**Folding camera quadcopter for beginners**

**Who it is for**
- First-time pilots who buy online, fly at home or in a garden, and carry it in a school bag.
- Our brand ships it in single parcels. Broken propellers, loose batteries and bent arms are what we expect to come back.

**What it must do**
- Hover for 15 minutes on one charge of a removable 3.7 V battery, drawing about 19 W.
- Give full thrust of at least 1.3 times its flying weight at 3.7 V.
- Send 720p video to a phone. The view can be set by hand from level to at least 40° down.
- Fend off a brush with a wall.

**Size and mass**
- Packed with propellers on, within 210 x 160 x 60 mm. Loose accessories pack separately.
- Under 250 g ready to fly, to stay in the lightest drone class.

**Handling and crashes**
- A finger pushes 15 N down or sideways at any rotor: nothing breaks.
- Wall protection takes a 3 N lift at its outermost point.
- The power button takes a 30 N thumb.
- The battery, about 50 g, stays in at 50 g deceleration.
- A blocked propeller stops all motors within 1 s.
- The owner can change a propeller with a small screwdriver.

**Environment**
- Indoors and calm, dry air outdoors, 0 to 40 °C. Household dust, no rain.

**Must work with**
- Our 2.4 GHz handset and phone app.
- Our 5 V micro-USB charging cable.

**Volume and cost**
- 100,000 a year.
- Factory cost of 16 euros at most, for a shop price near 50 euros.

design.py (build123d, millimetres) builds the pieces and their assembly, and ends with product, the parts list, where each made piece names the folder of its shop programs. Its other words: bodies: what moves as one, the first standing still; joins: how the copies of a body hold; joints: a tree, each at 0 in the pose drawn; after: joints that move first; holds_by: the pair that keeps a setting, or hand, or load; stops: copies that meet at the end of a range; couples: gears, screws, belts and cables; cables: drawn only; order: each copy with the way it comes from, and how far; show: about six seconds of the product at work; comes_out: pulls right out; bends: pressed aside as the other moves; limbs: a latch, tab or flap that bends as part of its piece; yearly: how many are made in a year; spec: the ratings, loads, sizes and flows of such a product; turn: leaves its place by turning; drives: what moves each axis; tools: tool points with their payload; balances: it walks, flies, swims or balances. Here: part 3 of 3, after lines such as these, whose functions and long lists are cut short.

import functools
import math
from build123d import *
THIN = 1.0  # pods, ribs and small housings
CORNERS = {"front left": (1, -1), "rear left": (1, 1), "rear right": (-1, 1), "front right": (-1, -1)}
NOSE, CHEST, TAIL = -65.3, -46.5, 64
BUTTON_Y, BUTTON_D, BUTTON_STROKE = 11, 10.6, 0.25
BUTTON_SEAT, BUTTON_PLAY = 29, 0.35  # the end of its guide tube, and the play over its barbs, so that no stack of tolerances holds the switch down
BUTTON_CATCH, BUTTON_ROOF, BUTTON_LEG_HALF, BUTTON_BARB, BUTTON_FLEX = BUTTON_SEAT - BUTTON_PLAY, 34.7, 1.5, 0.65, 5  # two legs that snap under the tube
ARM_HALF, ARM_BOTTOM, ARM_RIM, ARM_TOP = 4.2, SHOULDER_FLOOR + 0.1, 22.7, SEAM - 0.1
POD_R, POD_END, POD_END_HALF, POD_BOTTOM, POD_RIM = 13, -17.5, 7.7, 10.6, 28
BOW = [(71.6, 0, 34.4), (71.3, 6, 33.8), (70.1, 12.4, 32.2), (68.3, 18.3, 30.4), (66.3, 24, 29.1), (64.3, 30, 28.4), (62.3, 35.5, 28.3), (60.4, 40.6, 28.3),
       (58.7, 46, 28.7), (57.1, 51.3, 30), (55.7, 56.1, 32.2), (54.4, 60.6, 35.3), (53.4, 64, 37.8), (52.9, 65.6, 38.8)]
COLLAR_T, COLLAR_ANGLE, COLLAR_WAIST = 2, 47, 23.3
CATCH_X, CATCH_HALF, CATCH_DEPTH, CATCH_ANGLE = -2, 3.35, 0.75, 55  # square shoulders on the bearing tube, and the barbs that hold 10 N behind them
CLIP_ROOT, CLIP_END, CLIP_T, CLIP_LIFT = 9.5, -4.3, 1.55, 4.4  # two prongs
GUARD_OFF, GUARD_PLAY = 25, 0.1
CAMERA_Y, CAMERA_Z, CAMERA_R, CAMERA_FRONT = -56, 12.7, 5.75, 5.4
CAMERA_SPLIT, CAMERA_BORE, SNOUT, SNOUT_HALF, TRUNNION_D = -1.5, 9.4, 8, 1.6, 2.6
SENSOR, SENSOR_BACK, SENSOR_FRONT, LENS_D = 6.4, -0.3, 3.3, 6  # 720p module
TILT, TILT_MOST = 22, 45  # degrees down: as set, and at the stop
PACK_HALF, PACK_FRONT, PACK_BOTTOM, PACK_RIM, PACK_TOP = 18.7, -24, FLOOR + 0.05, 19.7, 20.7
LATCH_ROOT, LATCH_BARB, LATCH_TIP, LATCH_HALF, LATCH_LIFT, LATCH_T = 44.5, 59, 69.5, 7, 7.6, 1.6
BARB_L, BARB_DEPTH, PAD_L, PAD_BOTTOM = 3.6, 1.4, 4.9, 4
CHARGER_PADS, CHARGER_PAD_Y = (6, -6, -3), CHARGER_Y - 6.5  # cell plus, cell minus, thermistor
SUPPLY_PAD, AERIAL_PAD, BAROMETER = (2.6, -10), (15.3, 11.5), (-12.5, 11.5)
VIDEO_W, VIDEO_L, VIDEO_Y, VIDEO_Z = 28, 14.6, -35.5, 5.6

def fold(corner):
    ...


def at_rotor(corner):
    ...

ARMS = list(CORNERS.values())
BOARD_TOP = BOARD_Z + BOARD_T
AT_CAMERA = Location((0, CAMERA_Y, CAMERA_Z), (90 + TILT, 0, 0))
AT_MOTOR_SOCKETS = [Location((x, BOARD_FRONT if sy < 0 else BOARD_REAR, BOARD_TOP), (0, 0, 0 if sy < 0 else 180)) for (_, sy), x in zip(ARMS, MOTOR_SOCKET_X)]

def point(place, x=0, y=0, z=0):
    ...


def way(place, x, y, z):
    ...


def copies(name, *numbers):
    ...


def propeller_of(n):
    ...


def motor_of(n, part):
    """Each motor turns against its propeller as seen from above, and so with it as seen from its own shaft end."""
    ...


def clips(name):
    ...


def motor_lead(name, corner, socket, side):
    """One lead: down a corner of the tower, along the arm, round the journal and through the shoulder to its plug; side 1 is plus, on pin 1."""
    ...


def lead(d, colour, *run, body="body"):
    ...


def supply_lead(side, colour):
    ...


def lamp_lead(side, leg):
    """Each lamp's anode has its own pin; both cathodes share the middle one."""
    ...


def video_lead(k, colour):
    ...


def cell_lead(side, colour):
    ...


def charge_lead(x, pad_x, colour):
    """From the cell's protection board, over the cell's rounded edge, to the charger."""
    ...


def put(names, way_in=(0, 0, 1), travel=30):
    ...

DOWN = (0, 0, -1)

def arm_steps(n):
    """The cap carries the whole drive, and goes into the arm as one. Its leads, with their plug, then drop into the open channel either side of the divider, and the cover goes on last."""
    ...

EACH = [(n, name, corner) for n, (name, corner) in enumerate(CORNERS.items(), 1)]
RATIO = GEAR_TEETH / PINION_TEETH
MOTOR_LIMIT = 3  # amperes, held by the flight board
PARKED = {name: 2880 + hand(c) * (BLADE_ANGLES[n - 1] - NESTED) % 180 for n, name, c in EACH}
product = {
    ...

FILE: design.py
    "limbs": [{"name": "latch", "of": "Battery case-1", "box": [[-LATCH_HALF - 0.5, LATCH_ROOT + 0.5, PAD_BOTTOM - 1], [LATCH_HALF + 0.5, LATCH_TIP + 0.5, PACK_BOTTOM + LATCH_T + 0.5]],
               "at": [0, LATCH_ROOT + 0.5, PACK_BOTTOM + LATCH_T / 2], "axis": [1, 0, 0], "range": [0, LATCH_LIFT]},
              *({"name": clip, "of": f"Guard-{n}", "box": [[CLIP_END - 0.5, min(side * 2, side * 5.6), ARM_RIM], [CLIP_ROOT, max(side * 2, side * 5.6), POD_RIM]],
                 "at": point(at_rotor(c), CLIP_ROOT, side * (CATCH_HALF + GUARD_PLAY + CLIP_T / 2), COLLAR_WAIST), "axis": [0, 0, -side], "range": [0, CLIP_LIFT]}
                for n, name, c in EACH for clip, side in zip(clips(name), (1, -1))),
              *({"name": f"button leg {k}", "of": "Power button-1", "box": [[min(side * 4, side * 6.5), BUTTON_Y - 2, BUTTON_CATCH - 2], [max(side * 4, side * 6.5), BUTTON_Y + 2, BUTTON_ROOF - 0.2]],
                 "at": [side * (BUTTON_D - THIN) / 2, BUTTON_Y, BUTTON_ROOF - 0.2], "axis": [0, side, 0], "range": [0, BUTTON_FLEX]} for k, side in ((1, 1), (2, -1)))],
    "stops": [
        *({"joint": f"{name} fold", "at": end, "between": [f"Arm-{n}", "Lower shell-1"]} for n, name, c in EACH for end in (0, fold(c))),
        {"joint": "camera tilt", "at": -TILT, "between": ["Camera housing-1", "Lower shell-1"]},
        {"joint": "camera tilt", "at": TILT_MOST - TILT, "between": ["Camera back-1", "Lower shell-1"]},
        {"joint": "power", "at": -BUTTON_PLAY, "between": ["button leg 1", "Upper shell-1"]},
        {"joint": "power", "at": BUTTON_STROKE, "between": ["Switch plunger-1", "Switch body-1"]},
        {"joint": "battery", "at": 0, "between": ["Battery case-1", "Lower shell-1"]},
    ],
    "bends": [[f"Detent-{n}", f"Arm-{n}"] for n, _, _ in EACH],
    "couples": [{"follows": f"{name} motor", "drive": f"{name} rotor", "ratio": -RATIO, "between": [f"Pinion-{n}", f"Main gear-{n}"]} for n, name, _ in EACH],
    # 0.65 mN m per ampere, through 5.33:1 at 90%. Hover: 5,900 rpm, 4.4 mN m, 1.6 A. Full throttle on 3.7 V: 7,200 rpm, 6.5 mN m, 2.3 A and 67 gf, in all 1.5 times the weight
    # The peak is what the flight board's current limit lets through
    "drives": [{"joint": f"{name} rotor", "by": [motor_of(n, "can"), motor_of(n, "shaft")], "rated": 0.0065, "peak": round(0.00065 * MOTOR_LIMIT * RATIO * 0.9, 4), "speed": 43200, "brake": False} for n, name, _ in EACH],
    "tools": [{"on": "Camera lens-1", "at": point(AT_CAMERA, z=CAMERA_FRONT), "payload_kg": 0}],
    "balances": True,
    # VBAT: the cell, 3.7 V, 5 A in hover and 12.4 A with all four motors at their limit, through its protection board, the 15 A blade connector and leads of 0.75 mm2 to J1 and J2 of the flight board
    # Motors: VBAT, 2.3 A each at full throttle, switched low side by Q1 to Q4 with 3 A flyback diodes D1 to D4, through 3 A sockets J3 to J6 and two leads along each arm; no brakes or encoders
    # Shunts R15 to R18 give the processor each motor's current: it trims the pulse width to 3 A, and stops all four when one stays at the limit on less than 60% pulse width for 0.3 s (a blocked propeller; full throttle only trims)
    # +3V0: regulator U5, 60 mA, for processor U1, inertial sensor U2, barometer U3 and radio U4 with its wire aerial
    # SW1 under the top button pulls the processor's reset pin, so R3 to R6 turn all motors off whatever the firmware does; each press toggles between sleep and on, disarmed. Pulling the pack isolates the supply
    # Lamps: VBAT, 11 mA each, switched by Q5 through J7; video module: VBAT, 0.3 A, switched by Q6, and a serial line through J8, with the flat cable on to the camera
    # Charging: micro-USB, 5 V 0.6 A, to the pack's charger board, which reaches the cell and its thermistor by three leads
    # The camera's flat cable is 3.5 wide
    "cables": [
        *(motor_lead(name, c, AT_MOTOR_SOCKETS[n - 1], side) for n, name, c in EACH for side in (1, -1)),
        supply_lead(1, "red"), supply_lead(-1, "black"),
        *(lamp_lead(side, leg) for side in (1, -1) for leg in (1, -1)),
        *(video_lead(k, colour) for k, colour in enumerate(("red", "black", "yellow"))),
        {"d": 0.3, "finish": "#b87818 plastic", "through": [
            ["camera", point(AT_CAMERA, z=SENSOR_BACK), way(AT_CAMERA, 0, 0, -1)], ["camera", point(AT_CAMERA, z=-SNOUT), way(AT_CAMERA, 0, 0, -1)],
            ["body", [0, CHEST + 2.5, CAMERA_Z + 1], [0, 0.3, -1]], ["body", [0, VIDEO_Y - VIDEO_L / 2 + 2, VIDEO_Z + 2], [0, 0, -1]]]},
        lead(0.6, "white", ((*AERIAL_PAD, BOARD_TOP), (0, 0, 1)), ((AERIAL_PAD[0] - 1, AERIAL_PAD[1] - 4, 30.5), (0, -1, 0)), ((AERIAL_PAD[0] - 1, AERIAL_PAD[1] - 28, 31.5), (0, -1, 0))),
        cell_lead(1, "red"), cell_lead(-1, "black"),
        *map(charge_lead, (16.9, -16.9, -16.1), CHARGER_PADS, ("red", "black", "white")),
    ],
    "order": [
        {"put": ["Lower shell-1"]},
        put("Camera pad-1", DOWN, 15),
        {"group": "camera", "steps": [{"put": ["Camera housing-1"]}, put(["Camera sensor-1", "Camera lens-1"], way(AT_CAMERA, 0, 0, -1), 10), put("Camera back-1", way(AT_CAMERA, 0, 0, -1), 10)]},
        {"group": "chin", "steps": [{"put": ["Nose insert-1"]}, put("@camera", travel=15)]},
        put("@chin", DOWN),
        put(copies("Small screw", 13, 14), travel=12),
        put(copies("Lamp", 1, 2), travel=12),
        put("Battery plug-1", travel=15),
        put(copies("Detent", 1, 2, 3, 4), travel=12),
        *(step for n, _, _ in EACH for step in arm_steps(n)),
        put("Board tray-1", travel=12),
        {"group": "board", "steps": [{"put": ["Flight board-1"]}, put(["Switch body-1", "Switch plunger-1"], travel=8), put([*copies("Motor socket", 1, 2, 3, 4), *copies("Signal socket", 1, 2)], travel=8)]},
        put("@board", travel=12),
        put(copies("Small screw", 15, 16, 17, 18), travel=12),
        put([*copies("Motor plug", 1, 4), *copies("Signal plug", 1, 2)], (0, -1, 0), 8),
        put(copies("Motor plug", 2, 3), (0, 1, 0), 8),
        {"group": "belly", "steps": [{"put": ["Belly cover-1"]}, put("Video board-1", travel=8)]},
        put("@belly", DOWN, 12),
        put(copies("Small screw", 19, 20), DOWN, 12),
        {"group": "top", "steps": [{"put": ["Upper shell-1"]}, put("Rear trim-1", travel=12), put("Barometer foam-1", DOWN, 10)]},
        put("@top"),
        put([*copies("Shoulder screw", *range(1, 9)), *copies("Body screw", 1, 2, 3, 4)], DOWN),
        put("Power button-1", travel=12),
        *(put(f"Guard-{n}", way(at_rotor(c), 1, 0, 0), GUARD_OFF) for n, _, c in EACH),
        put([propeller_of(n) for n, _, _ in EACH], travel=15),
        put(copies("Propeller screw", 1, 2, 3, 4), travel=12),
        {"group": "pack", "steps": [{"put": ["Battery case-1"]}, put(["Cell-1", "Battery socket-1", "Charger board-1"], travel=15), put(copies("Small screw", 21, 22), travel=12), put("Battery lid-1", travel=10),
                                    put(copies("Small screw", 23, 24, 25, 26), travel=12)]},
        put("@pack", (0, 1, 0), TAIL - PACK_FRONT + 2),
    ],
    "show": [
        {"move": {"power": BUTTON_STROKE}, "seconds": 0.2},
        {"move": {"power": 0}, "light": True, "seconds": 0.2},
        {"move": {**{f"{name} rotor": 1440 for name in CORNERS}, "camera tilt": TILT_MOST - TILT}, "seconds": 1.5, "steady": True},
        {"move": {**{f"{name} rotor": PARKED[name] for name in CORNERS}, "camera tilt": -TILT}, "seconds": 1.5, "steady": True},
        {"move": {clip: CLIP_LIFT for name in CORNERS for clip in clips(name)}, "seconds": 0.1},
        {"move": {f"{name} guard.slide": GUARD_OFF for name in CORNERS}, "seconds": 0.4},
        {"move": {joint: to for _, name, c in EACH for joint, to in ((f"{name} fold", fold(c)), (f"{name} guard.turn", fold(c)), (f"{name} rotor", PARKED[name] + fold(c)))}, "seconds": 1.3},
        {"move": {joint: to for name in CORNERS for joint, to in ((f"{name} fold", 0), (f"{name} guard.turn", 0), (f"{name} rotor", PARKED[name]))}, "seconds": 1},
        {"move": {f"{name} guard.slide": 0 for name in CORNERS}, "seconds": 0.3},
        {"move": {clip: 0 for name in CORNERS for clip in clips(name)}, "seconds": 0.1},
    ],
    "spec": {"grams": 160, "volts": 3.7, "watts": 19, "run_hours": 0.25, "loads": [
        {"joint": "front left fold", "newtons": 15},
        {"on": "Pod cap-1", "newtons": 15, "way": [0, 0, -1]},
        {"on": "Guard-1", "newtons": 3, "way": [0, 0, 1], "at": point(at_rotor(ARMS[0]), *BOW[0])},
        {"on": "Power button-1", "newtons": 30, "way": [0, 0, -1]},
        {"on": "Battery case-1", "newtons": 25, "way": [0, 1, 0]}]},
}
